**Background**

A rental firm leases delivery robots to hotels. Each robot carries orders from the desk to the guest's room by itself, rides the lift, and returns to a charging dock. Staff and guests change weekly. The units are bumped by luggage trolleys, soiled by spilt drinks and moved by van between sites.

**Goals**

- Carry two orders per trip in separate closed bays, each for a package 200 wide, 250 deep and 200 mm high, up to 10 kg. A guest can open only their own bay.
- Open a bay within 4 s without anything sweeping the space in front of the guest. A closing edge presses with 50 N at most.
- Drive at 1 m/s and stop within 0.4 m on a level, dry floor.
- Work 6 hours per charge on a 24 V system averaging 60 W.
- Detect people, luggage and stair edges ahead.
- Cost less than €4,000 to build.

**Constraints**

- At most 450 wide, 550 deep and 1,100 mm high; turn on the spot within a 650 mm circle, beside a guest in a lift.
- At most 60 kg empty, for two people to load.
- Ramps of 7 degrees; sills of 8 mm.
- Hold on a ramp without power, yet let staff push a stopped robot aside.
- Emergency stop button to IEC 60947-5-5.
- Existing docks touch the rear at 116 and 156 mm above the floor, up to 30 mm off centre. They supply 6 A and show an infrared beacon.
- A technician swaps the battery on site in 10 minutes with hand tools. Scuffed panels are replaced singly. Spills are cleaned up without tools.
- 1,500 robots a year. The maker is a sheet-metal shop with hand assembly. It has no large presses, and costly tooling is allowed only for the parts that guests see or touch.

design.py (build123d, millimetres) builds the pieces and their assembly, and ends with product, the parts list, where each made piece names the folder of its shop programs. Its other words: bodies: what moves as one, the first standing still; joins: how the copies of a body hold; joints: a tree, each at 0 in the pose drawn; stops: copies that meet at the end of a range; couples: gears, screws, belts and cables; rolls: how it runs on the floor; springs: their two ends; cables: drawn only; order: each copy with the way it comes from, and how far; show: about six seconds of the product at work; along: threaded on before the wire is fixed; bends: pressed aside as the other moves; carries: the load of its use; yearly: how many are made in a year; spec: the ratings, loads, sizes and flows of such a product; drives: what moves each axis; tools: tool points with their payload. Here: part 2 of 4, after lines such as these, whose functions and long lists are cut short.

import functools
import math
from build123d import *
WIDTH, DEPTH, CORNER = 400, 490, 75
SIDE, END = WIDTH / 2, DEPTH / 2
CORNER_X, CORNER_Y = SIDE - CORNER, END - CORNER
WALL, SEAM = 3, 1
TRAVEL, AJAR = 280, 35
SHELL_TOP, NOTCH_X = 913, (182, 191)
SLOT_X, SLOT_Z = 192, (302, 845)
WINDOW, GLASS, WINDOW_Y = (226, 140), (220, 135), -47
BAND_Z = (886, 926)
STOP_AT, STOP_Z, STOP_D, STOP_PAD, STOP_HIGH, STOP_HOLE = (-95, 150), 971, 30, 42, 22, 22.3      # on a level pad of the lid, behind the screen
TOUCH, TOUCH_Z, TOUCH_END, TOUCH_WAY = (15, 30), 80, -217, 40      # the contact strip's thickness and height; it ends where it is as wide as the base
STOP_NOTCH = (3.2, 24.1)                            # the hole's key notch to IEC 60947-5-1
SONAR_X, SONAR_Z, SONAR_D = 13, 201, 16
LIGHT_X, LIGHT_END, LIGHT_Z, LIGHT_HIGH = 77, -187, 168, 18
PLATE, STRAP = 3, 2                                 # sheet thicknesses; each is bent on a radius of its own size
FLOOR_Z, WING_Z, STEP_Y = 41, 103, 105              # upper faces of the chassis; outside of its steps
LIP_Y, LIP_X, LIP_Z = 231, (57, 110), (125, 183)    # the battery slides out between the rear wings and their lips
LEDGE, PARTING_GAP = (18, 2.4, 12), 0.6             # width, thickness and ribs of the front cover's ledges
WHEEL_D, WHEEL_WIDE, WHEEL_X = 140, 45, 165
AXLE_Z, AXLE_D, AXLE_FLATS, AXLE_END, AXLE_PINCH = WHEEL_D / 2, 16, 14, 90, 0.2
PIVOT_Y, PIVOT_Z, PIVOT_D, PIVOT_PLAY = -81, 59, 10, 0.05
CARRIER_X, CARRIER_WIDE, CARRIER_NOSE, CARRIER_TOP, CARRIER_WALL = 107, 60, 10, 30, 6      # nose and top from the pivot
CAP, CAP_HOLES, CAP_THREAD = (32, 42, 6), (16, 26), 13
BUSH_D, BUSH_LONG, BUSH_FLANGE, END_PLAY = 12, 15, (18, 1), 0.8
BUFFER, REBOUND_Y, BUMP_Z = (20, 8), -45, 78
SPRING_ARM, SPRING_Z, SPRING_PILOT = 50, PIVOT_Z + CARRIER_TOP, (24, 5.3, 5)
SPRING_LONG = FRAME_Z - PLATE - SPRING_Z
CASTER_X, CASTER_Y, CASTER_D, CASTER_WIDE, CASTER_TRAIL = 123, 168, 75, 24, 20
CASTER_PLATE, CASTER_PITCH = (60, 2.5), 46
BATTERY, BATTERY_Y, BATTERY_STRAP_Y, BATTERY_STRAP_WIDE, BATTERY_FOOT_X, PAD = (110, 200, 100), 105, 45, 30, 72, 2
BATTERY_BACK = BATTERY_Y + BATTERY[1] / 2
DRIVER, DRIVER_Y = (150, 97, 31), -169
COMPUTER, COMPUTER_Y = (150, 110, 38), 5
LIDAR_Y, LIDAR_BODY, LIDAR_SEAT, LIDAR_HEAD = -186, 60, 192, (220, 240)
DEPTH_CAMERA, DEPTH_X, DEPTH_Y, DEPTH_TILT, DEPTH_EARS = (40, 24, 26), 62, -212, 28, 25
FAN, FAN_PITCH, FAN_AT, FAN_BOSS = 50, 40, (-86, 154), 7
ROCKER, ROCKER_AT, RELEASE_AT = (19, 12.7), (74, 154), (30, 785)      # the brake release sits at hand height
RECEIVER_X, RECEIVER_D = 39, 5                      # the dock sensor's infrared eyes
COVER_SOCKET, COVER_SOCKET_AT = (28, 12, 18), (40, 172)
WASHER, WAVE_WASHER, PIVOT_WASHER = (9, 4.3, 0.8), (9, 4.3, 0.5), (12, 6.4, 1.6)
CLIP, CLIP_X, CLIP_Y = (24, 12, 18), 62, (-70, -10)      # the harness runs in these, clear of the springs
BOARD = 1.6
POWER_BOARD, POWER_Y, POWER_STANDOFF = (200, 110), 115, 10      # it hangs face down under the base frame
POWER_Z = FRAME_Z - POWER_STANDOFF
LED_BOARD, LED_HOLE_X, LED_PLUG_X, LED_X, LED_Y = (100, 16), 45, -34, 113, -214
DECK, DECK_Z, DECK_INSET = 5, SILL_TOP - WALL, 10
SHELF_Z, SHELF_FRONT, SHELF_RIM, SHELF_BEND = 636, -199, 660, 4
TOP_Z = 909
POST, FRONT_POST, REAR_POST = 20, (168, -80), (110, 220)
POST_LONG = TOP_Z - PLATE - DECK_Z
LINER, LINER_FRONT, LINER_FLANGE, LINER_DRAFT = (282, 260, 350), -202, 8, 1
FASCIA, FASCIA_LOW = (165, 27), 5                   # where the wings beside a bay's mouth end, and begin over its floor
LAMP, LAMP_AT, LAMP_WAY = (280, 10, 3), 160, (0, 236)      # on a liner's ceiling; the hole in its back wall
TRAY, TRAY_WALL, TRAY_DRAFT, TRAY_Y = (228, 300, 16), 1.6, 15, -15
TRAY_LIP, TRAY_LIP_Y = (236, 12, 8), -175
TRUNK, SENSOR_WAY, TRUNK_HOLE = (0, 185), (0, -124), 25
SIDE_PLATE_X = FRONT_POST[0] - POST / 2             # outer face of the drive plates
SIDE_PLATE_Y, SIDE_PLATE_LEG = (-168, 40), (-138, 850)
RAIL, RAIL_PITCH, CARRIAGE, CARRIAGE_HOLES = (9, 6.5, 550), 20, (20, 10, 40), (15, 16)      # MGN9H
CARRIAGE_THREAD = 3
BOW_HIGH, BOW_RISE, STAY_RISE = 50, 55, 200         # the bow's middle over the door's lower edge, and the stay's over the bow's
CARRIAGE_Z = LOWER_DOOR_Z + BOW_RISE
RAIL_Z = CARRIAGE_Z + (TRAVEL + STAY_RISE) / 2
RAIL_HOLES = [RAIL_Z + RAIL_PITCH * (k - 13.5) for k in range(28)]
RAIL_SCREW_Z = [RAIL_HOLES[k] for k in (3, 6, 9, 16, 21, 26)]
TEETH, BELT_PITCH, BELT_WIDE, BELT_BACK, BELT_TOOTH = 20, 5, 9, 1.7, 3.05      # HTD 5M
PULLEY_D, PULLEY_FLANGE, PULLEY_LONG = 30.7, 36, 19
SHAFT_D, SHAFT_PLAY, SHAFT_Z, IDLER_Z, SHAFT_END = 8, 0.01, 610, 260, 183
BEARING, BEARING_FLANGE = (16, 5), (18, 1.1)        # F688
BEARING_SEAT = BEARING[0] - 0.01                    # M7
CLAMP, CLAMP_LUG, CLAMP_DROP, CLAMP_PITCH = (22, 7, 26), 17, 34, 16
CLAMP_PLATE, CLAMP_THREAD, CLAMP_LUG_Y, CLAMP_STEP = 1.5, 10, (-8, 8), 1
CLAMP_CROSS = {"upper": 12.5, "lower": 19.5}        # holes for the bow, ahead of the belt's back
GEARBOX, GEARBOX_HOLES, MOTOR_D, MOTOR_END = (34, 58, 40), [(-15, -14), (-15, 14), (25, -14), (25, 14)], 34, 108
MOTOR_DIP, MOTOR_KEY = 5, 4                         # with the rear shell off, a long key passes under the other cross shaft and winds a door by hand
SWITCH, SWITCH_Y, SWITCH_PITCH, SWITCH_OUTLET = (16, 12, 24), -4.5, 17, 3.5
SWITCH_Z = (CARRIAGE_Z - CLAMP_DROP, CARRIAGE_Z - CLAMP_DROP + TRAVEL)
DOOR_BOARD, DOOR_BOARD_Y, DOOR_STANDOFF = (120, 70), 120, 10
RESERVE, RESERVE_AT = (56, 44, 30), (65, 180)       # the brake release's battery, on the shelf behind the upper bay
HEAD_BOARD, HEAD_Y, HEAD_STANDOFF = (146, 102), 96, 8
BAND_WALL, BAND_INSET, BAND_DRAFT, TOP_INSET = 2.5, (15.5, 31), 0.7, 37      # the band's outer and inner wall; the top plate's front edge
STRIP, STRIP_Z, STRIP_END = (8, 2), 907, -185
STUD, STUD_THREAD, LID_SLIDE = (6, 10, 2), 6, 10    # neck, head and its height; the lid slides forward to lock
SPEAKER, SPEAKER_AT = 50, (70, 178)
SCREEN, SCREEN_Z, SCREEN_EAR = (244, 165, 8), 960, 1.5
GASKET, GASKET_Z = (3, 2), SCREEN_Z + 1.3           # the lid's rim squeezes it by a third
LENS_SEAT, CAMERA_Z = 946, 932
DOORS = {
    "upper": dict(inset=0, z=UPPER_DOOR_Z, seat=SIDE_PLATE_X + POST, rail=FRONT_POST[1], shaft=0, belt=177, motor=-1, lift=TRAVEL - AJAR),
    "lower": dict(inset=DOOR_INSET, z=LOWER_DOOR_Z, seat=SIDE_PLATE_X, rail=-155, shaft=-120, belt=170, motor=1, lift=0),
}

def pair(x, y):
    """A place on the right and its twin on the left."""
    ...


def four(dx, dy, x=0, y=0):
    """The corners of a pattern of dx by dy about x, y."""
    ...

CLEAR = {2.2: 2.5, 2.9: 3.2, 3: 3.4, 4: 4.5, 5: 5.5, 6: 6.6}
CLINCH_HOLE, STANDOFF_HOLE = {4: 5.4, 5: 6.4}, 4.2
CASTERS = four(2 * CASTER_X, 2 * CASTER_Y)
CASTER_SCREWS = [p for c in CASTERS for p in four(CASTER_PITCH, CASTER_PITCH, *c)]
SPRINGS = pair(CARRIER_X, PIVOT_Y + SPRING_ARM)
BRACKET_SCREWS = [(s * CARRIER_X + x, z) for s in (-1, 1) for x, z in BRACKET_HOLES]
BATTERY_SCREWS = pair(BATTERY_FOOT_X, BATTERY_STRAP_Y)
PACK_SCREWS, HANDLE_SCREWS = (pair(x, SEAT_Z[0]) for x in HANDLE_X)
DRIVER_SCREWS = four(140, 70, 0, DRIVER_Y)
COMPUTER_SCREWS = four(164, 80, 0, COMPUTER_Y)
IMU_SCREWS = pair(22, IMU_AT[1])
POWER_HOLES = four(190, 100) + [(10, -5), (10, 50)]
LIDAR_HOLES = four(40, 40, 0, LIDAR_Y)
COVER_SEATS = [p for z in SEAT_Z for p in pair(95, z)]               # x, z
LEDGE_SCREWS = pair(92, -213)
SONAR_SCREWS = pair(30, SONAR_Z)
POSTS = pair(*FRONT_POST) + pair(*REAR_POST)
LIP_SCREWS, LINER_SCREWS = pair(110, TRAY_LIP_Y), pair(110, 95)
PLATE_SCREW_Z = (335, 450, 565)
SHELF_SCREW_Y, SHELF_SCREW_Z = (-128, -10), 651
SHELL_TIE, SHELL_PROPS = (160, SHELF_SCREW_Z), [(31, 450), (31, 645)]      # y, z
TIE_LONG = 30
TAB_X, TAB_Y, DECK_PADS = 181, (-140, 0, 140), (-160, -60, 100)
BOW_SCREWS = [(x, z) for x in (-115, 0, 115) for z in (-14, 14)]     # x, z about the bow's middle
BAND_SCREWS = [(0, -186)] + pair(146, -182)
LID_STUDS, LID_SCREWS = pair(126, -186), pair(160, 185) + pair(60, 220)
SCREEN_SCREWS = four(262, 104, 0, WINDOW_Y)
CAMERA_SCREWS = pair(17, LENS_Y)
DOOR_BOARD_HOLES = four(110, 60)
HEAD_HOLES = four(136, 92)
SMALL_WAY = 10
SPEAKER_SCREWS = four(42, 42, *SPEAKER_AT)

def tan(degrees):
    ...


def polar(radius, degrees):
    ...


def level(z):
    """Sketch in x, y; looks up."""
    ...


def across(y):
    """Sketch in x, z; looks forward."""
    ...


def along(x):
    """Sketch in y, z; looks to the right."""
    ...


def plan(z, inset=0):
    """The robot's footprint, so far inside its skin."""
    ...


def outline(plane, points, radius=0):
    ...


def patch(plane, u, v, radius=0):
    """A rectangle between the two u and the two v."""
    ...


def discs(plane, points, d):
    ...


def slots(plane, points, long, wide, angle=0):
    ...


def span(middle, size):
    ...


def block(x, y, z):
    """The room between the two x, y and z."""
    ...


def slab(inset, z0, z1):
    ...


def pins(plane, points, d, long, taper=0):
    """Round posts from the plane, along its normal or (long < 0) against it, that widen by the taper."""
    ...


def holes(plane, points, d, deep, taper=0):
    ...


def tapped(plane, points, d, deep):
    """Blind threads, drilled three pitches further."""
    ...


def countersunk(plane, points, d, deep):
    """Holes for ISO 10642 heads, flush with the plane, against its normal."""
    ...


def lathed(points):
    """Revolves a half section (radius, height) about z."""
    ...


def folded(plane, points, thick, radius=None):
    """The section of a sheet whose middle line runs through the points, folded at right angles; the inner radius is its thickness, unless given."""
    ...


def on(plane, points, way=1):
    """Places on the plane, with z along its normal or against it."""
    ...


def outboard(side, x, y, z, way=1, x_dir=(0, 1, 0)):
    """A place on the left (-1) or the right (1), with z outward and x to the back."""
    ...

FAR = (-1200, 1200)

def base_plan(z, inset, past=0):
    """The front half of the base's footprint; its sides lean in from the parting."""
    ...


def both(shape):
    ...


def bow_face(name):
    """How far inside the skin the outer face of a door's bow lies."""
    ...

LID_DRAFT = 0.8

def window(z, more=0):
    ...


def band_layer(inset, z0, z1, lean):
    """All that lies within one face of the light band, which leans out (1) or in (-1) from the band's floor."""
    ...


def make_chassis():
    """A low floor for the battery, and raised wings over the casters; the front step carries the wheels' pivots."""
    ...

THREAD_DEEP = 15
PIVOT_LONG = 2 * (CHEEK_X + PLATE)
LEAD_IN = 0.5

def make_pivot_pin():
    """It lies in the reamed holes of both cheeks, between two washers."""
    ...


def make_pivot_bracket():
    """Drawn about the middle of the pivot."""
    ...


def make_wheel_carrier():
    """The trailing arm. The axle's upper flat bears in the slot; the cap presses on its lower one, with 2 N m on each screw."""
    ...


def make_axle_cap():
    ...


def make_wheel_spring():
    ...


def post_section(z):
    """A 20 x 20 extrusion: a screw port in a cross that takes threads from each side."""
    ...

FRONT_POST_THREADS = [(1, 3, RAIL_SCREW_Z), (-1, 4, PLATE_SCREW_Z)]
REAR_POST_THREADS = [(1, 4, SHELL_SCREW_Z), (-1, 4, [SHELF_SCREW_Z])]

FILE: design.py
def tower_post(threads):
    with BuildPart() as post:
        extrude(post_section(0), POST_LONG)
        holes(level(0), [(0, 0)], 6, THREAD_DEEP)
        holes(level(POST_LONG), [(0, 0)], 6, -THREAD_DEEP)
        for side, d, heights in threads:
            holes(along(side * POST / 2), [(0, z - DECK_Z) for z in heights], d, -side * (POST / 2 - 1))
    return post.part


def make_front_post():
    return tower_post(FRONT_POST_THREADS)


def make_rear_post():
    return tower_post(REAR_POST_THREADS)


def switch_screws(door):
    return [(door["shaft"] + SWITCH_Y, z + k * SWITCH_PITCH / 2) for z in SWITCH_Z for k in (-1, 1)]


def motor_screws(door):
    return [(door["shaft"] + at.X, SHAFT_Z + at.Y) for at in (Vector(*p).rotate(Axis.Z, -MOTOR_DIP) for p in GEARBOX_HOLES)]


@functools.cache
def make_drive_plate():
    """One on each side: it carries the lower door's rail, and bearings, idlers, motor and limit switches of both doors."""
    face, (front, back) = along(0), SIDE_PLATE_Y
    tabs = [p for door in sorted(DOORS.values(), key=lambda door: door["shaft"]) for y0, y1 in [span(door["shaft"], 28)]
            for p in ((y0, DECK_Z), (y0, IDLER_Z - 14), (y1, IDLER_Z - 14), (y1, DECK_Z))]
    with BuildPart() as plate:
        extrude(outline(face, [(front, DECK_Z), *tabs, (back, DECK_Z), (back, SHELF_RIM), (SIDE_PLATE_LEG[0], SHELF_RIM), SIDE_PLATE_LEG, (front, SIDE_PLATE_LEG[1])], 4), -PLATE)
        extrude(patch(face, (-58, -24), (330, 560), 12), -PLATE, mode=Mode.SUBTRACT)
        holes(face, [(DOORS["lower"]["rail"], z) for z in RAIL_SCREW_Z], 3, -PLATE)
        holes(face, [(FRONT_POST[1], z) for z in PLATE_SCREW_Z], CLEAR[4], -PLATE)
        holes(face, [(y, SHELF_SCREW_Z) for y in SHELF_SCREW_Y], CLEAR[5], -PLATE)
        for door in DOORS.values():
            holes(face, [(door["shaft"], SHAFT_Z)], BEARING_SEAT, -PLATE)
            holes(face, motor_screws(door), CLEAR[4], -PLATE)
            holes(face, switch_screws(door), 3, -PLATE)
            holes(face, [(door["shaft"] + SWITCH_Y, z) for z in SWITCH_Z], SMALL_WAY, -PLATE)
            extrude(slots(face, [(door["shaft"], IDLER_Z)], 10, CLEAR[5], 90), -PLATE, mode=Mode.SUBTRACT)      # the belt is tensioned here
    return plate.part


@functools.cache
def make_shelf():
    half, top = PLATE / 2, level(SHELF_Z)
    side, back, mid = SIDE_PLATE_X - PLATE, REAR_POST[1] - POST / 2, SHELF_Z - PLATE / 2
    bend = PLATE + SHELF_BEND
    with BuildPart() as shelf:
        extrude(patch(top, span(0, 2 * (side - bend)), (SHELF_FRONT + bend, back - bend)), -PLATE)
        extrude(folded(across(-165), [(half - side, SHELF_RIM), (half - side, mid), (side - half, mid), (side - half, SHELF_RIM)], PLATE, SHELF_BEND), -360)
        extrude(folded(along(0), [(SHELF_FRONT + half, 540), (SHELF_FRONT + half, mid), (back - half, mid), (back - half, SHELF_RIM)], PLATE, SHELF_BEND), 140, both=True)
        holes(top, LIP_SCREWS + LINER_SCREWS, CLINCH_HOLE[4], -PLATE)
        holes(top, [(x, DOOR_BOARD_Y + y) for x, y in DOOR_BOARD_HOLES], STANDOFF_HOLE, -PLATE)
        holes(top, [TRUNK], TRUNK_HOLE, -PLATE)
        holes(along(-side), [(y, SHELF_SCREW_Z) for y in SHELF_SCREW_Y], CLINCH_HOLE[4], 2 * side)
        holes(along(-side), [SHELL_TIE], CLEAR[5], 2 * side)
        holes(across(back), pair(REAR_POST[0], SHELF_SCREW_Z), CLEAR[5], PLATE)
    return shelf.part


TAB_SCREWS = [(s * TAB_X, y) for s in (-1, 1) for y in TAB_Y]


@functools.cache
def make_top_plate():
    top = level(TOP_Z)
    with BuildPart() as plate:
        extrude(plan(TOP_Z, DECK_INSET), -PLATE)
        add(block(FAR, (-END, -CORNER_Y), FAR), mode=Mode.SUBTRACT)
        extrude(plan(TOP_Z, TOP_INSET), -PLATE)
        extrude(patch(top, (-110, 110), (-150, 10), 20), -PLATE, mode=Mode.SUBTRACT)
        holes(top, POSTS, CLEAR[6], -PLATE)
        holes(top, LID_SCREWS, CLEAR[4], -PLATE)
        # keyholes for the lid's front, so that all its screws lie behind the rear shell
        holes(top, [(x, y + LID_SLIDE) for x, y in LID_STUDS], STUD[1] + 1, -PLATE)
        extrude(slots(top, [(x, y + LID_SLIDE / 2) for x, y in LID_STUDS], LID_SLIDE + STUD[0] + 1, STUD[0] + 0.4, 90), -PLATE, mode=Mode.SUBTRACT)
        holes(top, TAB_SCREWS + BAND_SCREWS, CLINCH_HOLE[4], -PLATE)
        holes(top, [(x, HEAD_Y + y) for x, y in HEAD_HOLES], STANDOFF_HOLE, -PLATE)
        holes(top, SPEAKER_SCREWS, CLEAR[3], -PLATE)
        holes(top, [SPEAKER_AT], SPEAKER - 8, -PLATE)
        holes(top, [TRUNK], TRUNK_HOLE, -PLATE)
    return plate.part


def liner_place(z):
    """The liner is drawn along z, mouth down, and lies tipped by its draft so that its floor is level."""
    return Location(Plane((0, LINER_FRONT, z), x_dir=(-1, 0, 0), z_dir=(0, 1, -tan(LINER_DRAFT))))


LINER_FLOOR = Plane(liner_place(0).inverse() * Pos(0, 0, WALL))
LINER_CEILING = Plane((0, LINER[1] - WALL - LAMP_AT * tan(LINER_DRAFT), LAMP_AT), x_dir=(0, -tan(LINER_DRAFT), 1), z_dir=(0, -1, -tan(LINER_DRAFT)))
FASCIA_ROOT = (LINER[0] / 2 + LINER_FLANGE, 0)


@functools.cache
def liner_body(inset):
    wide, high, deep = LINER
    with BuildPart() as body:
        extrude(patch(level(0), span(0, wide - 2 * inset), (inset, high - inset), 20 - inset), deep - inset, taper=LINER_DRAFT)
        fillet(body.faces().sort_by(Axis.Z)[-1].edges(), 11 - inset)
    return body.part


@functools.cache
def liner_tub():
    root, tip = Vector(*FASCIA_ROOT), Vector(*FASCIA)
    back = (tip - root).normalized().rotate(Axis.Z, 90) * WALL
    with BuildPart() as wing:                       # it shuts off the door gear, but for the slot in which the bows run
        extrude(outline(across(0), [root, tip, tip + back, root + back]), -LINER[1] - LINER_FLANGE)
        extrude(patch(level(0), span(0, WIDTH), (FASCIA_LOW, LINER[1] + 3)), 2 * FASCIA[1], taper=LINER_DRAFT, mode=Mode.INTERSECT)
    with BuildPart() as tub:
        add(liner_body(0))
        extrude(patch(level(0), span(0, LINER[0] + 2 * LINER_FLANGE), (0.1, LINER[1] + LINER_FLANGE), 4), WALL)
        add(both(wing.part))
        add(liner_body(WALL), mode=Mode.SUBTRACT)
        holes(level(LINER[2]), [LAMP_WAY], SMALL_WAY, -WALL)
    return tub.part


@functools.cache
def make_bay_liner():
    with BuildPart() as liner:
        add(liner_tub())
        countersunk(LINER_FLOOR, LINER_SCREWS, 4, WALL + 1)
        holes(LINER_FLOOR, LIP_SCREWS, CLEAR[4], -WALL - 1)
    return liner.part


@functools.cache
def make_tray_lip():
    """It keeps the tray from sliding into the doors' way; the tray is lifted over it."""
    long, wide, high = TRAY_LIP
    with BuildPart() as lip:
        extrude(patch(along(0), span(0, wide), (0, high), 1), long / 2, both=True)
        countersunk(level(high), [(x, 0) for x, _ in LIP_SCREWS], 4, high)
    return lip.part


@functools.cache
def tray_body(inset, high=TRAY[2]):
    shift = 2 * inset * (1 / math.cos(math.radians(TRAY_DRAFT)) - tan(TRAY_DRAFT))
    with BuildPart() as body:
        extrude(patch(level(inset), span(0, TRAY[0] - shift), span(0, TRAY[1] - shift), 20 - shift / 2), high - inset, taper=-TRAY_DRAFT)
        fillet(body.faces().sort_by(Axis.Z)[0].edges(), 7 - inset)
    return body.part


def make_spill_tray():
    with BuildPart() as tray:
        add(tray_body(0))
        add(tray_body(TRAY_WALL), mode=Mode.SUBTRACT)
    return tray.part


# ================================================================ door gear
def belt_back(door):
    """The y of the belt's back on the strand that the door is clamped to."""
    return door["shaft"] - PULLEY_D / 2 - BELT_BACK


def clamp_screws(name):
    return [(belt_back(DOORS[name]) - CLAMP_CROSS[name], z - CLAMP_DROP) for z in CLAMP_LUG_Y]


def door_band(name, end):
    """A band inside the door, whose ends reach through the slots to a carriage on each side; z = 0 is its middle. The door's seams are set in its slotted holes."""
    inset, half = bow_face(name), BOW_HIGH / 2
    with BuildPart() as band:
        add(slab(inset, -BOW_HIGH, half))
        add(slab(inset + PLATE, -BOW_HIGH, half), mode=Mode.SUBTRACT)
        extrude(outline(along(0), [(-300, half), *end, (-300, -half)], 2), SIDE, both=True, mode=Mode.INTERSECT)
        holes(across(inset - END), BOW_SCREWS, CLEAR[3], -PLATE)
        extrude(slots(along(0), four(*CARRIAGE_HOLES, DOORS[name]["rail"]), CLEAR[3] + 1.6, CLEAR[3]), SIDE, both=True, mode=Mode.SUBTRACT)
    return band.part


def door_bow(name):
    """The lower band, with a tail on each side for the belt's clamp."""
    door, half = DOORS[name], BOW_HIGH / 2
    tail, low = belt_back(door) - CLAMP[1] - 0.5, -CLAMP_DROP - CLAMP[2] / 2
    if name == "upper":
        end = [(door["rail"] + 14, half), (tail, -half + 4), (tail, low), (door["rail"] + 20, low), (door["rail"] - 2, -half)]
    else:
        end = [(tail + 3.5, half), (tail + 3.5, -14), (tail, -19), (tail, low), (door["rail"] - 9, low), (door["rail"] - 9, -half)]
    with BuildPart() as bow:
        add(door_band(name, end))
        holes(along(-SIDE), clamp_screws(name), CLEAR[3] if name == "upper" else 3, WIDTH)
    return bow.part


def door_stay(name):
    """The upper band, which keeps the door upright under a hand's push or pull."""
    return door_band(name, [(DOORS[name]["rail"] + 14, z) for z in (BOW_HIGH / 2, -BOW_HIGH / 2)])


@functools.cache
def make_upper_bow():
    return door_bow("upper")


@functools.cache
def make_lower_bow():
    return door_bow("lower")


@functools.cache
def make_upper_stay():
    return door_stay("upper")


@functools.cache
def make_lower_stay():
    return door_stay("lower")


SHAFT_FLAT = 0.5
SLEEVE_END = SIDE_PLATE_X - PLATE - GEARBOX[0] - 9
SHAFT_FLATS = [(SLEEVE_END - 1, SLEEVE_END + 9), (SHAFT_END - PULLEY_LONG - 1, SHAFT_END)]


@functools.cache
def make_cross_shaft():
    """Along z, with flats toward +x for the set screws of the pulleys and the motor."""
    r = (SHAFT_D - SHAFT_PLAY) / 2
    with BuildPart() as shaft:
        lathed([(0, -SHAFT_END), (r - LEAD_IN, -SHAFT_END), (r, LEAD_IN - SHAFT_END), (r, SHAFT_END - LEAD_IN), (r - LEAD_IN, SHAFT_END), (0, SHAFT_END)])
        add([block((SHAFT_D / 2 - SHAFT_FLAT, SHAFT_D), (-r, r), (s * z0, s * z1)) for z0, z1 in SHAFT_FLATS for s in (-1, 1)], mode=Mode.SUBTRACT)
    return shaft.part


# The clamp's section (back, outward), about the middle of the belt's back, which lies in its groove.
CLAMP_GROOVE = BELT_WIDE + 1
CLAMP_SECTION = [(BELT_BACK, -CLAMP[0] / 2), (BELT_BACK, -CLAMP_GROOVE / 2), (0, -CLAMP_GROOVE / 2), (0, CLAMP_GROOVE / 2), (BELT_BACK, CLAMP_GROOVE / 2), (BELT_BACK, CLAMP[0] / 2),
                 (-CLAMP[1] - CLAMP_LUG, CLAMP[0] / 2), (-CLAMP[1] - CLAMP_LUG, CLAMP_STEP), (-CLAMP[1], CLAMP_STEP), (-CLAMP[1], -CLAMP[0] / 2)]
CLAMP_HOLES = [(0, -CLAMP_PITCH / 2), (0, CLAMP_PITCH / 2)]


@functools.cache
def make_belt_clamp():
    """One piece for both doors: the upper bow is screwed to the lug's outer face, the lower bow to its inner one."""
    with BuildPart() as clamp:
        extrude(outline(across(0), CLAMP_SECTION, 0.5), CLAMP[2] / 2, both=True)
        tapped(along(BELT_BACK), CLAMP_HOLES, 3, -CLAMP_THREAD)
        for name, d in (("upper", 3), ("lower", CLEAR[3])):
            holes(level(0), [(-CLAMP_CROSS[name], y) for y in CLAMP_LUG_Y], d, CLAMP[0] / 2)
    return clamp.part


@functools.cache
def make_clamp_plate():
    """Four of the belt's teeth stand in its windows; its slots let the door be set level within one pitch."""
    with BuildPart() as plate:
        extrude(patch(along(0), span(0, CLAMP[2]), span(0, CLAMP[0] + 1), 2), CLAMP_PLATE)
        extrude(slots(along(0), CLAMP_HOLES, CLEAR[3] + BELT_PITCH, CLEAR[3]), CLAMP_PLATE, mode=Mode.SUBTRACT)
        with BuildSketch(along(0)):
            with GridLocations(BELT_PITCH, 0, 4, 1):
                RectangleRounded(BELT_TOOTH + 0.15, BELT_WIDE + 0.6, 0.8)
        extrude(amount=CLAMP_PLATE, mode=Mode.SUBTRACT)
    return plate.part


# ================================================================ circuit boards, bare
def bare_board(size, screws):
    with BuildPart() as board:
        extrude(patch(level(0), span(0, size[0]), span(0, size[1]), 2), BOARD)
        holes(level(0), screws, 3.2, BOARD)
    return board.part


def make_power_board():
    return bare_board(POWER_BOARD, POWER_HOLES)


def make_door_board():
    return bare_board(DOOR_BOARD, DOOR_BOARD_HOLES)


@functools.cache
def make_led_board():
    return bare_board(LED_BOARD, pair(LED_HOLE_X, 0))


# ================================================================ standard parts
BUTTON_HEAD = {3: (5.7, 1.65, 2), 4: (7.6, 2.2, 2.5), 5: (9.5, 2.75, 3), 6: (10.5, 3.3, 4)}      # across, high, key


def socket(z, key, deep):
    with BuildSketch(level(z)) as sketch:
        RegularPolygon(key / 2, 6, major_radius=False)
    extrude(sketch.sketch, -deep, mode=Mode.SUBTRACT)


def shank(d, long):
    return [(0, -long), (0.38 * d, -long), (d / 2, 0.12 * d - long)]


@functools.cache
def button_screw(d, long):
    """ISO 7380"""
    wide, high, key = BUTTON_HEAD[d]
    with BuildPart() as screw:
        lathed([*shank(d, long), (d / 2, 0), (wide / 2, 0), (wide / 2, 0.15 * high), (0.42 * wide, 0.55 * high), (0.23 * wide, high), (0, high)])
        socket(high, key, 0.6 * high)
    return screw.part


@functools.cache
def cap_screw(d, long):
    """ISO 4762"""
    with BuildPart() as screw:
        lathed([*shank(d, long), (d / 2, 0), (0.75 * d + 0.5, 0), (0.75 * d + 0.5, d), (0, d)])
        socket(d, 0.83 * d, d / 2)
    return screw.part


@functools.cache
def flat_screw(d, long):
    """ISO 10642"""
    with BuildPart() as screw:
        lathed([*shank(d, long), (d / 2, -0.62 * d), (1.12 * d, 0), (0, 0)])
        socket(0, BUTTON_HEAD[d][2], 0.4 * d)
    return screw.part


@functools.cache
def set_screw(d, long):
    """ISO 4026"""
    with BuildPart() as screw:
        lathed([*shank(d, long), (d / 2, 0), (0, 0)])
        socket(0, d / 2, d / 2)
    return screw.part


@functools.cache
def tapping_screw(d, long):
    with BuildPart() as screw:
        lathed([(0, -long), (0.1 * d, -long), (d / 2, 0.8 * d - long), (d / 2, 0), (0.95 * d, 0), (0.95 * d, 0.48 * d), (0.62 * d, 0.83 * d), (0, 0.83 * d)])
    return screw.part


@functools.cache
def sleeve(outer, inner, long, flange=None):
    """From z = 0 up, or down if long < 0; a flange (across, thick) lies on the other side of z = 0."""
    with BuildPart() as part:
        extrude(discs(level(0), [(0, 0)], outer), long)
        if flange:
            extrude(discs(level(0), [(0, 0)], flange[0]), -math.copysign(flange[1], long))
        holes(level(-200), [(0, 0)], inner, 400)
    return part.part


def clinch_nut(d):
    return sleeve(CLINCH_HOLE[d], d, -0.9, ({4: 7.9, 5: 8.7}[d], 2))


@functools.cache
def flange_nut(d, key, high, flange):
    """ISO 4161"""
    with BuildPart() as nut:
        with BuildSketch():
            RegularPolygon(key / 2, 6, major_radius=False)
            Circle(d / 2, mode=Mode.SUBTRACT)
        extrude(amount=high)
        add(sleeve(flange[0], d, flange[1]))
    return nut.part


TIE_STUD, TIE_THREAD = 6, 10


@functools.cache
def make_shell_tie():
    """A hexagon spacer; its stud points to -z."""
    with BuildPart() as tie:
        with BuildSketch():
            RegularPolygon(3.5, 6, major_radius=False)
        extrude(amount=TIE_LONG)
        lathed([*shank(4, TIE_STUD), (2, 0), (0, 0)])
        holes(level(TIE_LONG), [(0, 0)], 4, -TIE_THREAD)
    return tie.part


@functools.cache
def snap_bushing(hole, bore, grip):
    """Its barb snaps behind a plate as thick as its grip."""
    r = hole / 2 - 0.15
    with BuildPart() as bushing:
        lathed([(bore / 2, 1), (r + 1.4, 1), (r + 1.4, 0), (r, 0), (r, -grip), (r + 0.6, -grip), (r - 0.2, -grip - 2), (bore / 2, -grip - 2)])
    return bushing.part


@functools.cache
def make_cable_clip():
    """It hangs from z = 0."""
    with BuildPart() as clip:
        extrude(patch(across(0), span(0, CLIP[0]), (-CLIP[2], 0), 1), CLIP[1] / 2, both=True)
        extrude(patch(across(0), span(0, CLIP[0] - 3), (1.5 - CLIP[2], -2), 2), CLIP[1] / 2, both=True, mode=Mode.SUBTRACT)
        add(block(span(0, 1), FAR, (-CLIP[2], -5)), mode=Mode.SUBTRACT)
    return clip.part


TERMINAL_LONG = 15


@functools.cache
def make_ring_terminal():
    """Its barrel points to -x."""
    with BuildPart() as terminal:
        extrude(discs(level(0), [(0, 0)], 8.5), WASHER[2])
        add(block((-8, 0), span(0, 5), (0, WASHER[2])))
        add(pins(along(-7), [(0, 2.5)], 4.6, 7 - TERMINAL_LONG))
        holes(level(0), [(0, 0)], WASHER[1], WASHER[2])
    return terminal.part


@functools.cache
def make_buffer():
    """Stuck on at z = 0."""
    with BuildPart() as buffer:
        lathed([(0, 0), (BUFFER[0] / 2, 0), (0.42 * BUFFER[0], -BUFFER[1]), (0, -BUFFER[1])])
    return buffer.part


@functools.cache
def make_lid_stud():
    """A shoulder screw; its thread points to -z."""
    neck, head, high = STUD
    under = PLATE + 0.2
    with BuildPart() as stud:
        lathed([*shank(4, STUD_THREAD), (2, 0), (neck / 2, 0), (neck / 2, under), (head / 2 - 0.5, under), (head / 2, under + 0.5), (head / 2, under + high), (0, under + high)])
        socket(under + high, 3, high)
    return stud.part


HUB_R, STATOR = 56, (48, 13)


@functools.cache
def make_hub_stator():
    """Axle, wound stator and spring-applied brake; z runs outward from the wheel's middle."""
    r, end = AXLE_D / 2, AXLE_END - WHEEL_X
    with BuildPart() as stator:
        lathed([(0, end), (r - 1, end), (r, end + 1), (r, -4), (34, -4), (34, -STATOR[1]), (STATOR[0], -STATOR[1]), STATOR, (34, STATOR[1]), (34, 4), (r, 4), (r, 17), (0, 17)])
        lathed([(20, 4), (32, 4), (32, 14.7), (20, 14.7)])
        add([block((-r, r), (s * AXLE_FLATS / 2, s * r), (end, -WHEEL_WIDE / 2 - 2)) for s in (-1, 1)], mode=Mode.SUBTRACT)
        holes(level(end), [(0, 0)], 7, 30)
    return stator.part


@functools.cache
def make_hub_rotor():
    """Magnet ring and the two side covers with their bearings."""
    r, w = AXLE_D / 2 + 0.03, WHEEL_WIDE / 2
    with BuildPart() as rotor:
        lathed([(r, -w), (22, -w), (26, 3 - w), (HUB_R, 3 - w), (HUB_R, w - 3), (44, w - 3), (38, w), (0, w), (0, 17.5), (r, 17.5), (r, 4.1), (18, 4.1), (18, 15),
                (STATOR[0] + 0.5, 15), (STATOR[0] + 0.5, -15), (18, -15), (18, -4.1), (r, -4.1)])
        with BuildSketch(level(3 - w)):
            with PolarLocations(50, 6):
                Circle(2.8)
        extrude(amount=-2)
    return rotor.part


@functools.cache
def make_tyre():
    r, w = WHEEL_D / 2, WHEEL_WIDE / 2
    tread = [p for z in (-9, 0, 9) for p in ((r, z - 1), (r - 1.5, z - 1), (r - 1.5, z + 1), (r, z + 1))]
    with BuildPart() as tyre:
        lathed([(HUB_R, -w), (r, -w), *tread, (r, w), (HUB_R, w)])
        fillet([e for e in tyre.edges().filter_by(GeomType.CIRCLE) if e.radius > r - 0.1 and abs(e.arc_center.Z) > w - 0.1], 6)
    return tyre.part


CASTER_TOP = WING_Z - PLATE
CASTER_RACE = CASTER_TOP - CASTER_PLATE[1] - 6


@functools.cache
def make_caster_plate():
    side, thick = CASTER_PLATE
    with BuildPart() as plate:
        extrude(patch(level(CASTER_TOP), span(0, side), span(0, side), 5), -thick)
        holes(level(CASTER_TOP), four(CASTER_PITCH, CASTER_PITCH), CLEAR[5], -thick)
        lathed([(0, CASTER_TOP), (23, CASTER_TOP), (23, CASTER_RACE), (5, CASTER_RACE), (5, CASTER_RACE - 5.1), (9, CASTER_RACE - 5.1), (9, CASTER_RACE - 7), (0, CASTER_RACE - 7)])
    return plate.part


@functools.cache
def make_caster_fork():
    axle, top, inside = (CASTER_TRAIL, CASTER_D / 2), CASTER_RACE - 0.05, CASTER_WIDE / 2 + 1
    with BuildPart() as fork:
        extrude(discs(level(top), [(0, 0)], 48), -5)
        for x in (-inside - 2, inside):
            extrude(outline(along(x), [(-18, top - 2), (axle[0] - 8, axle[1] - 9), (axle[0] + 10, axle[1] - 9), (axle[0] + 10, axle[1] + 8), (18, top - 2)], 2), 2)
        holes(level(top), [(0, 0)], 10.06, -5)
        add(pins(along(-inside - 2), [axle], 8, 2 * inside + 4))
    return fork.part


@functools.cache
def make_caster_wheel():
    r, w = CASTER_D / 2, CASTER_WIDE / 2
    half = [(4.03, w + 0.9), (11, w + 0.9), (12, 6), (r - 10, 6), (r - 9, w), (r, w)]
    with BuildPart() as wheel:
        lathed([(u, -z) for u, z in half] + half[::-1])
        fillet(wheel.edges().filter_by(GeomType.CIRCLE).group_by(SortBy.RADIUS)[-1], 5)
    return wheel.part


BATTERY_PLUGS, BATTERY_PLUG_Y, BATTERY_PLUG_Z, BATTERY_THREAD = {"battery": -40, "gauge": -22}, BATTERY_BACK + 8, 140, 8


def make_battery():
    """Drawn in its place. Its sockets look up, behind its rear face."""
    with BuildPart() as battery:
        extrude(patch(level(FLOOR_Z), span(0, BATTERY[0]), span(BATTERY_Y, BATTERY[1]), 4), BATTERY[2])
        fillet(battery.faces().sort_by(Axis.Z)[-1].edges(), 3)
        add([block(span(x, 16), (BATTERY_BACK - 4, BATTERY_PLUG_Y + 5), (BATTERY_PLUG_Z - 12, BATTERY_PLUG_Z)) for x in BATTERY_PLUGS.values()])
        holes(across(BATTERY_BACK), PACK_SCREWS, 5, BATTERY_THREAD)
    return battery.part


def make_reserve_battery():
    with BuildPart() as reserve:
        extrude(patch(level(0), span(0, RESERVE[0]), span(0, RESERVE[1]), 4), RESERVE[2])
    return reserve.part


def make_battery_pad():
    """The strap squeezes it by a third; z = 0 is the battery's top."""
    with BuildPart() as pad:
        extrude(patch(level(PAD), span(0, BATTERY[0] - 12), span(0, BATTERY_STRAP_WIDE - 2)), -1.5 * PAD)
    return pad.part


def finned_case(size, ears, screws, hole):
    """An aluminium case on a flange, with cooling grooves in its top."""
    wide, deep, high = size
    with BuildPart() as case:
        extrude(patch(level(0), span(0, wide + ears), span(0, deep), 3), 2)
        extrude(patch(level(0), span(0, wide - 22 + ears), span(0, deep), 3), high)
        add([block(span(x, 4), (-deep / 2, deep / 2 - 28), (high - 6, high)) for x in range(-56, 57, 8)], mode=Mode.SUBTRACT)
        holes(level(0), screws, hole, 2)
    return case.part


DRIVER_SOCKETS = {"left": -50, "control": -25, "supply": 0, "bus": 25, "right": 50}
DRIVER_SOCKET_Y, SOCKET_HIGH = 35, 5


def make_servo_driver():
    with BuildPart() as driver:
        add(finned_case(DRIVER, 0, [(x, y - DRIVER_Y) for x, y in DRIVER_SCREWS], CLEAR[4]))
        add([block(span(x, 18), span(DRIVER_SOCKET_Y, 10), (DRIVER[2], DRIVER[2] + SOCKET_HIGH)) for x in DRIVER_SOCKETS.values()])
    return driver.part


COMPUTER_SOCKETS = {"left depth": (-65, -1), "right depth": (65, -1), "lidar": (20, -1), "sonar": (35, -1), "bus": (50, -1), "link": (-35, 1), "imu": (0, 1), "supply": (35, 1)}
COMPUTER_SOCKET_Z = 22


def make_navigation_computer():
    with BuildPart() as computer:
        add(finned_case(COMPUTER, 24, [(x, y - COMPUTER_Y) for x, y in COMPUTER_SCREWS], CLEAR[4]))
        add([block(span(x, 13), (0, s * (COMPUTER[1] / 2 + 2)), span(COMPUTER_SOCKET_Z, 10)) for x, s in COMPUTER_SOCKETS.values()])
    return computer.part


def make_imu():
    with BuildPart() as imu:
        extrude(patch(level(0), span(0, 52), span(0, 24), 3), 2)
        extrude(patch(level(0), span(0, 34), span(0, 24), 2), 15)
        holes(level(0), pair(IMU_SCREWS[1][0], 0), CLEAR[3], 2)
    return imu.part


def make_lidar_base():
    """From its seat up."""
    high = LIDAR_HEAD[0] - LIDAR_SEAT
    with BuildPart() as base:
        extrude(patch(level(0), span(0, LIDAR_BODY), span(0, LIDAR_BODY), 8), high - 0.1)
        lathed([(0, high - 1), (8, high - 1), (8, high + 4), (10, high + 4), (10, high + 6), (0, high + 6)])
        holes(level(0), [(x, y - LIDAR_Y) for x, y in LIDAR_HOLES], 3, 6)
    return base.part


def make_lidar_head():
    high = LIDAR_HEAD[1] - LIDAR_HEAD[0]
    with BuildPart() as head:
        lathed([(8.03, 0), (27, 0), (26, high - 2), (24, high), (0, high), (0, 6.1), (10.1, 6.1), (10.1, 3.9), (8.03, 3.9)])
        holes(across(-28), pair(8, high / 2), 9, -6)
    return head.part


@functools.cache
def make_depth_camera():
    """It hangs from z = 0, inside the sill, and sees the floor from 0.2 to 1.7 m ahead through the lidar's gap."""
    (wide, deep, high), brow = DEPTH_CAMERA, 11
    top, low = Vector(0, -deep / 2, -brow), Vector(0, (high - brow) * tan(DEPTH_TILT) - deep / 2, -high)
    with BuildPart() as camera:
        extrude(outline(along(0), [(-deep / 2, 0), (top.Y, top.Z), (low.Y, low.Z), (deep / 2, -high), (deep / 2, 0)]), wide / 2, both=True)
        extrude(slots(level(0), [(0, 0)], 2 * DEPTH_EARS + 10, 10), -2)
        holes(level(0), pair(DEPTH_EARS, 0), CLEAR[3], -2)
        holes(Plane((top + low) / 2, x_dir=(1, 0, 0), z_dir=(0, -1, -tan(DEPTH_TILT))), pair(8, 0), 9, -1)
    return camera.part


@functools.cache
def make_sonar():
    """z = 0 is the board's front."""
    with BuildPart() as sonar:
        extrude(patch(level(0), span(0, 70), span(0, 20), 2), -BOARD)
        extrude(discs(level(0), pair(SONAR_X, 0), SONAR_D), END - LIP_Y - 1)
        holes(level(END - LIP_Y - 1), pair(SONAR_X, 0), SONAR_D - 3, -1)
        holes(level(0), pair(SONAR_SCREWS[1][0], 0), CLEAR[2.9], -BOARD)
    return sonar.part


def make_dock_sensor():
    """A sonar, with an infrared receiver on each side for the dock's beacon."""
    with BuildPart() as sensor:
        add(make_sonar())
        extrude(patch(level(0), span(0, 2 * RECEIVER_X + 12), span(0, 20), 2), -BOARD)
        extrude(discs(level(0), pair(RECEIVER_X, 0), RECEIVER_D), END - LIP_Y - 1)
        holes(level(0), pair(SONAR_SCREWS[1][0], 0), CLEAR[2.9], -BOARD)
    return sensor.part


def make_cover_socket():
    """All leads of the rear cover end here, and one loom plugs in."""
    with BuildPart() as socket_:
        extrude(patch(level(0), span(0, COVER_SOCKET[0]), span(0, COVER_SOCKET[1]), 1), COVER_SOCKET[2])
    return socket_.part


STOP_BARREL, STOP_BLOCK = 14, 48


def make_contact_strip():
    """Drawn in its place; it follows the front cover round both corners."""
    low = TOUCH_Z - TOUCH[1] / 2
    with BuildPart() as strip:
        extrude(base_plan(low, -TOUCH[0]), TOUCH[1])
        extrude(base_plan(low, 0, 5), TOUCH[1], mode=Mode.SUBTRACT)
        add(block(FAR, (TOUCH_END, 20), FAR), mode=Mode.SUBTRACT)
    return strip.part


def make_stop_button():
    """The head of a 22 mm operator to IEC 60947-5-5; z = 0 is the panel's face."""
    with BuildPart() as button:
        lathed([(0, -STOP_BARREL), (11, -STOP_BARREL), (11, 0), (14.5, 0), (14.5, 7), (9, 7), (9, 12), (STOP_D / 2, 12), (STOP_D / 2, STOP_HIGH), (0, STOP_HIGH)])
        fillet(button.faces().sort_by(Axis.Z)[-1].edges(), 4)
        add(block(span(0, STOP_NOTCH[0] - 0.2), (0, STOP_NOTCH[1] - STOP_HOLE / 2 - 0.3), (0.5 - WALL, 0)))
    return button.part


def make_stop_block():
    """Its nut and contact block; z = 0 is the panel's back."""
    with BuildPart() as contacts:
        extrude(discs(level(0), [(0, 0)], 30), -16)
        extrude(patch(level(-16), span(0, 30), span(0, 30), 3), 16 - STOP_BLOCK)
        holes(level(0), [(0, 0)], 22, -STOP_BARREL)
    return contacts.part


@functools.cache
def make_rocker():
    with BuildPart() as rocker:
        extrude(patch(level(0), span(0, 21), span(0, 15)), 2)
        extrude(patch(level(0), span(0, ROCKER[0]), span(0, ROCKER[1])), -11)
        extrude(outline(across(0), [(-8.3, 2), (8.3, 2), (8.3, 5), (0, 3), (-8.3, 3)]), 5, both=True)
        add([block(span(x, 0.8), span(0, 4.8), (-17, -11)) for x in (-3.5, 3.5)])
        for x in span(0, ROCKER[0]):                # its barbs catch behind the cover
            extrude(outline(across(0), [(x, -WALL), (x + math.copysign(0.5, x), -WALL), (x, -9)]), 3, both=True)
    return rocker.part

def make_fan():
    with BuildPart() as fan:
        extrude(patch(level(0), span(0, FAN), span(0, FAN), 4), 3)
        extrude(discs(level(0), [(0, 0)], FAN), 15)
        holes(level(0), [(0, 0)], FAN - 3, 15)
        extrude(discs(level(0), [(0, 0)], 24), 14)
        add([block(span(0, FAN - 2), span(0, 2), (0, 2)), block(span(0, 2), span(0, FAN - 2), (0, 2))])
        add([Rot(0, 0, k * 360 / 7) * Pos(0, 0, 8.5) * Rot(45, 0, 0) * block((10, FAN / 2 - 3), span(0, 10), span(0, 1)) for k in range(7)])
        holes(level(0), four(FAN_PITCH, FAN_PITCH), 3.5, 3)
    return fan.part


RAIL_BORE = 3.5


@functools.cache
def make_rail():
    """z is up from its seat, y along it."""
    places = [(0, z - RAIL_Z) for z in RAIL_HOLES]
    with BuildPart() as rail:
        extrude(patch(level(0), span(0, RAIL[0]), span(0, RAIL[2])), RAIL[1])
        add([block((s * (RAIL[0] / 2 - 0.7), s * RAIL[0]), FAR, span(4.3, 1.8)) for s in (-1, 1)], mode=Mode.SUBTRACT)
        holes(level(0), places, 3.5, RAIL[1])
        holes(level(RAIL[1]), places, 6, -RAIL_BORE)
    return rail.part


@functools.cache
def make_carriage():
    with BuildPart() as carriage:
        add(block(span(0, CARRIAGE[0]), span(0, CARRIAGE[2]), (2, CARRIAGE[1])))
        add(block(span(0, RAIL[0] + 0.06), FAR, (0, RAIL[1] + 0.03)), mode=Mode.SUBTRACT)
        add([block((s * (RAIL[0] / 2 - 0.6), s * (RAIL[0] / 2 + 1)), span(0, CARRIAGE[2]), span(4.3, 1.74)) for s in (-1, 1)])
        holes(level(CARRIAGE[1]), four(*CARRIAGE_HOLES), 3, -CARRIAGE_THREAD - 0.8)
    return carriage.part


@functools.cache
def make_rail_stop():
    """A rubber buffer that plugs into a rail's last hole; the carriage comes from +x."""
    reach = RAIL_HOLES[-1] - RAIL_Z - (TRAVEL + STAY_RISE + CARRIAGE[2]) / 2
    with BuildPart() as stop:
        extrude(patch(level(0), (-5, reach), span(0, 8.6), 1), 2.2)
        extrude(discs(level(0), [(0, 0)], 6.5), -3)
    return stop.part


BALL_ROW = (13.4, -2.4, -0.4)                        # across, and from where to where; drawn as one ring


@functools.cache
def make_bearing_outer_ring():
    """z = 0 is the back of its flange."""
    with BuildPart() as ring:
        add(sleeve(BEARING[0], 12.06, BEARING_FLANGE[1] - BEARING[1], BEARING_FLANGE))
        holes(level(BALL_ROW[1] - 0.03), [(0, 0)], BALL_ROW[0] + 0.06, BALL_ROW[2] - BALL_ROW[1] + 0.06)
    return ring.part


@functools.cache
def make_bearing_inner_ring():
    with BuildPart() as ring:
        extrude(discs(level(BEARING_FLANGE[1]), [(0, 0)], 12), -BEARING[1])
        extrude(discs(level(BALL_ROW[1]), [(0, 0)], BALL_ROW[0]), BALL_ROW[2] - BALL_ROW[1])
        holes(level(BEARING_FLANGE[1]), [(0, 0)], SHAFT_D, -BEARING[1])
    return ring.part


def toothed_wheel():
    """Twenty HTD 5M teeth between flanges, from z = 0 to 12."""
    with BuildSketch(level(1)) as teeth:
        Circle(PULLEY_D / 2)
        with PolarLocations(PULLEY_D / 2, TEETH):
            SlotOverall(4.3, BELT_TOOTH, mode=Mode.SUBTRACT)
    extrude(teeth.sketch, BELT_WIDE + 1)
    for z in (0, BELT_WIDE + 2):
        extrude(discs(level(z), [(0, 0)], PULLEY_FLANGE), 1)


PULLEY_SCREW, PULLEY_HUB = 15.5, 20
IDLER_LONG, IDLER_OFFSET = 31, 3.5
IDLER_NUT = (5, 8, 5, (11.8, 1))                    # thread, key, height, and the flange that spans the tensioning slot


@functools.cache
def make_pulley():
    with BuildPart() as pulley:
        toothed_wheel()
        extrude(discs(level(0), [(0, 0)], PULLEY_HUB), PULLEY_LONG)
        holes(level(0), [(0, 0)], SHAFT_D, PULLEY_LONG)
        holes(along(0), [(0, PULLEY_SCREW)], 4, PULLEY_HUB / 2)
    return pulley.part


@functools.cache
def make_idler_wheel():
    with BuildPart() as idler:
        toothed_wheel()
        holes(level(0), [(0, 0)], 10.06, 12)
    return idler.part


@functools.cache
def make_idler_axle():
    """From the idler wheel's z = 0; turned end for end, it serves the other door's belt."""
    low = 6 + IDLER_OFFSET - IDLER_LONG / 2
    high = low + IDLER_LONG
    with BuildPart() as axle:
        lathed([(2.6, low), (7, low), (7, -0.3), (5, -0.3), (5, 12.3), (7, 12.3), (7, high), (2.6, high)])
    return axle.part


@functools.cache
def make_belt():
    """HTD 800-5M-9, about the middle between its wheels."""      # drawn without its teeth
    with BuildPart() as belt:
        for d, mode in ((PULLEY_D + 2 * BELT_BACK, Mode.ADD), (PULLEY_D, Mode.SUBTRACT)):
            extrude(slots(level(0), [(0, 0)], SHAFT_Z - IDLER_Z + d, d, 90), BELT_WIDE / 2, both=True, mode=mode)
    return belt.part


MOTOR_Z = -GEARBOX[0] / 2


@functools.cache
def make_door_motor():
    """Worm box, motor and encoder, with a hexagon socket in the worm shaft's rear end; z = 0 is its mounting face, the output shaft's axis is z."""
    with BuildPart() as motor:
        extrude(patch(level(0), (-GEARBOX[2] / 2, GEARBOX[1] - GEARBOX[2] / 2), span(0, GEARBOX[2]), 5), -GEARBOX[0])
        add(pins(along(0), [(0, MOTOR_Z - 0.5)], MOTOR_D - 1, MOTOR_END - 15))
        add(pins(along(0), [(0, MOTOR_Z - 0.5)], MOTOR_D - 4, MOTOR_END))
        with BuildSketch(along(MOTOR_END)):
            with Locations((0, MOTOR_Z - 0.5)):
                RegularPolygon(MOTOR_KEY / 2, 6, major_radius=False)
        extrude(amount=-6, mode=Mode.SUBTRACT)
        holes(level(0), [(0, 0)], 14.06, -GEARBOX[0])
        holes(level(0), [(0, 0)], 18, -2)
        holes(level(-10), [(0, 0)], 24.2, -14)
        holes(level(0), GEARBOX_HOLES, 4, -8)
    return motor.part


SLEEVE_SCREW = -GEARBOX[0] - 5


@functools.cache
def make_motor_sleeve():
    """The gearmotor's hollow output, with the worm wheel and a collar for a set screw toward +x."""
    end, r = -GEARBOX[0] - 9, SHAFT_D / 2
    with BuildPart() as output:
        lathed([(r, -2), (7, -2), (7, -10.1), (12, -10.1), (12, -23.9), (7, -23.9), (7, end + 8.5), (PULLEY_HUB / 2, end + 8.5), (PULLEY_HUB / 2, end), (r, end)])
        holes(along(0), [(0, SLEEVE_SCREW)], 4, PULLEY_HUB / 2)
    return output.part


@functools.cache
def make_limit_switch():
    """Its sensing face looks toward -x, at the clamp plate."""
    with BuildPart() as switch:
        extrude(patch(level(0), span(0, SWITCH[1]), span(0, SWITCH[2]), 1.5), SWITCH[0])
        extrude(discs(level(0), [(0, 0)], SMALL_WAY - 0.6), -SWITCH_OUTLET)
        holes(level(0), [(0, k * SWITCH_PITCH / 2) for k in (-1, 1)], 3.2, SWITCH[0])
    return switch.part


BRUSH, BRUSH_X = (25, 1.5), SIDE - WALL - 0.5


@functools.cache
def make_slot_brush():
    """Bristles that close the slot and the way to the belts; x runs up from the floor, z outward to their root."""
    with BuildPart() as brush:                      # drawn as a strip that is parted where the upper door's bands stand in it
        add(block((SLOT_Z[0] + 1, SLOT_Z[1] - 1), span(0, BRUSH[1]), (-BRUSH[0], 0)))
        add([block(span(CARRIAGE_Z + DOORS["upper"]["lift"] + rise, BOW_HIGH + 14), FAR, (-BRUSH[0], SLOT_X - BRUSH_X)) for rise in (0, STAY_RISE)], mode=Mode.SUBTRACT)
    return brush.part


def make_screen_frame():
    """The touchscreen's case and black surround; z = 0 is the case's front face, under the gasket."""
    rim = Plane((0, 0, 7.2), x_dir=(1, 0, 0), z_dir=(0, -tan(2.9), 1))
    with BuildPart() as frame:
        extrude(patch(level(0), span(0, WINDOW[0] - 0.6), span(0, WINDOW[1] - 0.6), 2), 15)
        split(bisect_by=rim, keep=Keep.BOTTOM)
        extrude(patch(level(0), span(0, SCREEN[0]), span(0, SCREEN[1]), 4), -SCREEN[2])
        extrude(patch(level(-SCREEN[2]), span(0, SCREEN[0] + 28), span(0, 116), 3), SCREEN_EAR)
        extrude(patch(level(-1), span(0, GLASS[0] + 2), span(0, GLASS[1] + 2)), 20, mode=Mode.SUBTRACT)
        holes(level(-SCREEN[2]), [(x, y - WINDOW_Y) for x, y in SCREEN_SCREWS], CLEAR[2.9], SCREEN_EAR)
    return frame.part


def make_screen_gasket():
    """Drawn in its place on the screen's case, as thick as it is sold."""
    with BuildPart() as gasket:
        extrude(window(SCREEN_Z, GASKET[0]), GASKET[1])
        extrude(window(SCREEN_Z), GASKET[1], mode=Mode.SUBTRACT)
    return gasket.part


def make_band_strip():
    """Drawn in its place; it shines at the band's outer wall, round both corners."""
    with BuildPart() as strip:
        add(band_layer(BAND_INSET[1] - STRIP[1], *span(STRIP_Z, STRIP[0]), -1))
        add(band_layer(BAND_INSET[1], *BAND_Z, -1), mode=Mode.SUBTRACT)
        add(block(FAR, (STRIP_END, END), FAR), mode=Mode.SUBTRACT)
    return strip.part


@functools.cache
def make_bay_lamp():
    with BuildPart() as lamp:
        extrude(patch(level(0), span(0, LAMP[0]), span(0, LAMP[1]), 1), LAMP[2])
    return lamp.part


def make_screen_glass():
    with BuildPart() as glass:
        extrude(patch(level(-1), span(0, GLASS[0]), span(0, GLASS[1])), 4)
    return glass.part


def make_camera():
    with BuildPart() as camera:
        extrude(patch(level(0), span(0, 42), span(0, 20), 2), BOARD)
        extrude(patch(level(0), span(0, 15), span(0, 15), 1), 6)
        extrude(discs(level(0), [(0, 0)], 12), LENS_SEAT - CAMERA_Z - 2)
        holes(level(0), pair(CAMERA_SCREWS[1][0], 0), CLEAR[2.2], BOARD)
    return camera.part


HEAD_SOCKETS = {"screen": (0, -1), "camera": (-40, -1), "supply": (-45, 1), "link": (-22, 1), "speaker": (22, 1)}
HEAD_SOCKET_Z = 7


def make_screen_computer():
    with BuildPart() as computer:
        extrude(patch(level(0), span(0, HEAD_BOARD[0]), span(0, HEAD_BOARD[1]), 3), BOARD)
        add([block(span(x, 2), span(0, 40), (0, 14)) for x in range(-18, 19, 6)] + [block(span(0, 38), span(0, 40), (0, 5))])
        add([block(span(x, 15), (s * (HEAD_BOARD[1] / 2 - 12), s * HEAD_BOARD[1] / 2), (0, 12)) for x, s in HEAD_SOCKETS.values()])
        add([block(span(x, 30), span(0, 30), (0, 4)) for x in (-50, 50)])
        holes(level(0), HEAD_HOLES, 3.2, BOARD)
    return computer.part


def make_speaker():
    with BuildPart() as speaker:
        extrude(patch(level(0), span(0, SPEAKER), span(0, SPEAKER), 4), 6)
        lathed([(0, 5), (23, 5), (15, 12), (15, 20), (0, 20)])
        holes(level(0), [(0, 0)], SPEAKER - 9, 5, 65)
        holes(level(0), four(42, 42), 3, 6)
    return speaker.part


@functools.cache
def make_antenna():
    with BuildPart() as antenna:
        extrude(patch(level(0), span(0, 80), span(0, 16), 1), -0.4)
    return antenna.part


# ================================================================ where everything sits
SIDES = (-1, 1)                                     # left, right
GEAR = [(name, door, side) for name, door in DOORS.items() for side in SIDES]      # door gear 1 to 4
UP, DOWN, AHEAD, BEHIND = [0, 0, 1], [0, 0, -1], [0, -1, 0], [0, 1, 0]
MOTOR_X = SIDE_PLATE_X - PLATE
CLAMP_Z = {name: CARRIAGE_Z - CLAMP_DROP + door["lift"] for name, door in DOORS.items()}
BOW_Z = {name: CARRIAGE_Z + door["lift"] for name, door in DOORS.items()}
PIVOTS = [Pos(s * CARRIER_X, PIVOT_Y, PIVOT_Z) for s in SIDES]
POWER_PLACE = Pos(0, POWER_Y, POWER_Z) * Rot(180, 0, 0)
DOOR_BOARD_PLACE = Pos(0, DOOR_BOARD_Y, SHELF_Z - DOOR_STANDOFF) * Rot(180, 0, 0)
HEAD_Z = TOP_Z - PLATE + HEAD_STANDOFF
LED_PLACES = [Location(Plane((s * LED_X, LED_Y + BOARD, LIGHT_Z), x_dir=(s, 0, 0), z_dir=AHEAD)) for s in SIDES]
LINER_PLACES, BAY_FLOORS = [liner_place(z) for z in (SHELF_Z, DECK_Z)], [z + WALL for z in (SHELF_Z, DECK_Z)]
TERMINAL_Y = END - WALL - WASHER[2]
LEDGE_SEAT = WING_Z - PLATE - LEDGE[1]
SHELF_SIDE = [(y, SHELF_SCREW_Z) for y in SHELF_SCREW_Y]
ANTENNA_Y, ANTENNA_Z = 96, 934
ANTENNA_X = SIDE - WALL - (ANTENNA_Z - SHELL_TOP - SEAM) * tan(LID_DRAFT)


def wheel_place(side):
    return outboard(side, WHEEL_X, 0, AXLE_Z)


def pivot_ends(x):
    """Places on both pivots, so far to each side of their middles, with z outward."""
    return [pivot * p for pivot in PIVOTS for s in SIDES for p in on(along(s * x), [(0, 0)], s)]


def spring_ends(inward=0):
    return on(level(SPRING_Z + inward), SPRINGS) + on(level(SPRING_Z + SPRING_LONG - inward), SPRINGS, -1)


def motor_place(door):
    return outboard(door["motor"], MOTOR_X, door["shaft"], SHAFT_Z, 1, (0, *polar(1, -MOTOR_DIP)))


def belt_wheel(name, door, side, z):
    """A pulley's or an idler's place: on the upper door's belts they look inward."""
    way = -1 if name == "upper" else 1
    return outboard(side, door["belt"] - 6 * way, door["shaft"], z, way, UP)


def clamp_place(name, door, side):
    return outboard(side, door["belt"], belt_back(door), CLAMP_Z[name])


def side_screws(x, points, side, way=1):
    return [outboard(side, x, y, z, way) for y, z in points]


def bow_points(name):
    return [(x, BOW_Z[name] + rise + z) for rise in (0, STAY_RISE) for x, z in BOW_SCREWS]


def carriage_points(name):
    return [p for rise in (0, STAY_RISE) for p in four(*CARRIAGE_HOLES, DOORS[name]["rail"], BOW_Z[name] + rise)]


def rail_screws(name):
    door = DOORS[name]
    return [p for s in SIDES for p in side_screws(door["seat"] + RAIL[1] - RAIL_BORE, [(door["rail"], z) for z in RAIL_SCREW_Z], s)]


def board_points(holes_, y):
    return [(u, y + v) for u, v in holes_]


if __name__ == "__main__":
    assembly = Compound(children=[
        # ---- chassis, casters and drive wheels
        Pos() * make_chassis(),  # Chassis-1
        *[p * clinch_nut(5) for p in on(level(WING_Z), CASTER_SCREWS) + on(level(FLOOR_Z - PLATE), BATTERY_SCREWS, -1) + on(across(LIP_Y - PLATE), HANDLE_SCREWS)],  # Clinch nut M5
        *[p * clinch_nut(4) for p in on(level(WING_Z - PLATE), DRIVER_SCREWS, -1) + on(level(WING_Z), LEDGE_SCREWS) + on(across(LIP_Y - PLATE), COVER_SEATS[:2])],  # Clinch nut M4
        *[Pos(x, y) * make_caster_plate() for x, y in CASTERS],  # Caster plate
        *[Pos(x, y) * make_caster_fork() for x, y in CASTERS],  # Caster fork
        *[Pos(x, y + CASTER_TRAIL, CASTER_D / 2) * Rot(0, 90, 0) * make_caster_wheel() for x, y in CASTERS],  # Caster wheel
        *[p * button_screw(5, 8) for p in on(level(CASTER_TOP - CASTER_PLATE[1]), CASTER_SCREWS, -1)],  # Caster screw
        *[p * make_pivot_bracket() for p in PIVOTS],  # Pivot bracket
        *[p * clinch_nut(5) for p in on(across(2 * PLATE - STEP_Y), BRACKET_SCREWS, -1)],  # Clinch nut M5
        *[p * button_screw(5, 8) for p in on(across(-STEP_Y), BRACKET_SCREWS)],  # Bracket screw
        *[p * make_wheel_carrier() for p in PIVOTS],  # Wheel carrier
        *[p * sleeve(BUSH_D + 0.04, PIVOT_D + 0.06, -BUSH_LONG, BUSH_FLANGE) for p in pivot_ends(CARRIER_WIDE / 2)],  # Guide bush
        *[p * make_pivot_pin() for p in pivot_ends(-PIVOT_LONG / 2)[1::2]],  # Pivot pin
        *[p * sleeve(*PIVOT_WASHER) for p in pivot_ends(PIVOT_LONG / 2)],  # Pivot washer
        *[p * button_screw(6, 12) for p in pivot_ends(PIVOT_LONG / 2 + PIVOT_WASHER[2])],  # Pivot screw
        *[wheel_place(s) * make_hub_stator() for s in SIDES],  # Hub stator
        *[wheel_place(s) * make_hub_rotor() for s in SIDES],  # Hub rotor
        *[wheel_place(s) * make_tyre() for s in SIDES],  # Tyre
        *[Pos(s * CARRIER_X, 0, AXLE_Z - AXLE_FLATS / 2 - CAP[2]) * make_axle_cap() for s in SIDES],  # Axle cap
        *[p * button_screw(5, 16) for s in SIDES for p in on(level(AXLE_Z - AXLE_FLATS / 2 - CAP[2]), four(*CAP_HOLES, s * CARRIER_X), -1)],  # Cap screw
        *[p * make_buffer() for p in on(level(FLOOR_Z), pair(CARRIER_X, REBOUND_Y), -1)],  # Rebound buffer
        *[p * make_buffer() for p in on(across(2 * PLATE - STEP_Y), pair(CARRIER_X, BUMP_Z))],  # Bump buffer
        *[p * make_wheel_spring() for p in on(level(SPRING_Z), SPRINGS)],  # Wheel spring
        *[p * sleeve(*SPRING_PILOT) for p in spring_ends()],  # Spring pilot
        *[p * button_screw(5, 12) for p in spring_ends(SPRING_PILOT[2])],  # Pilot screw
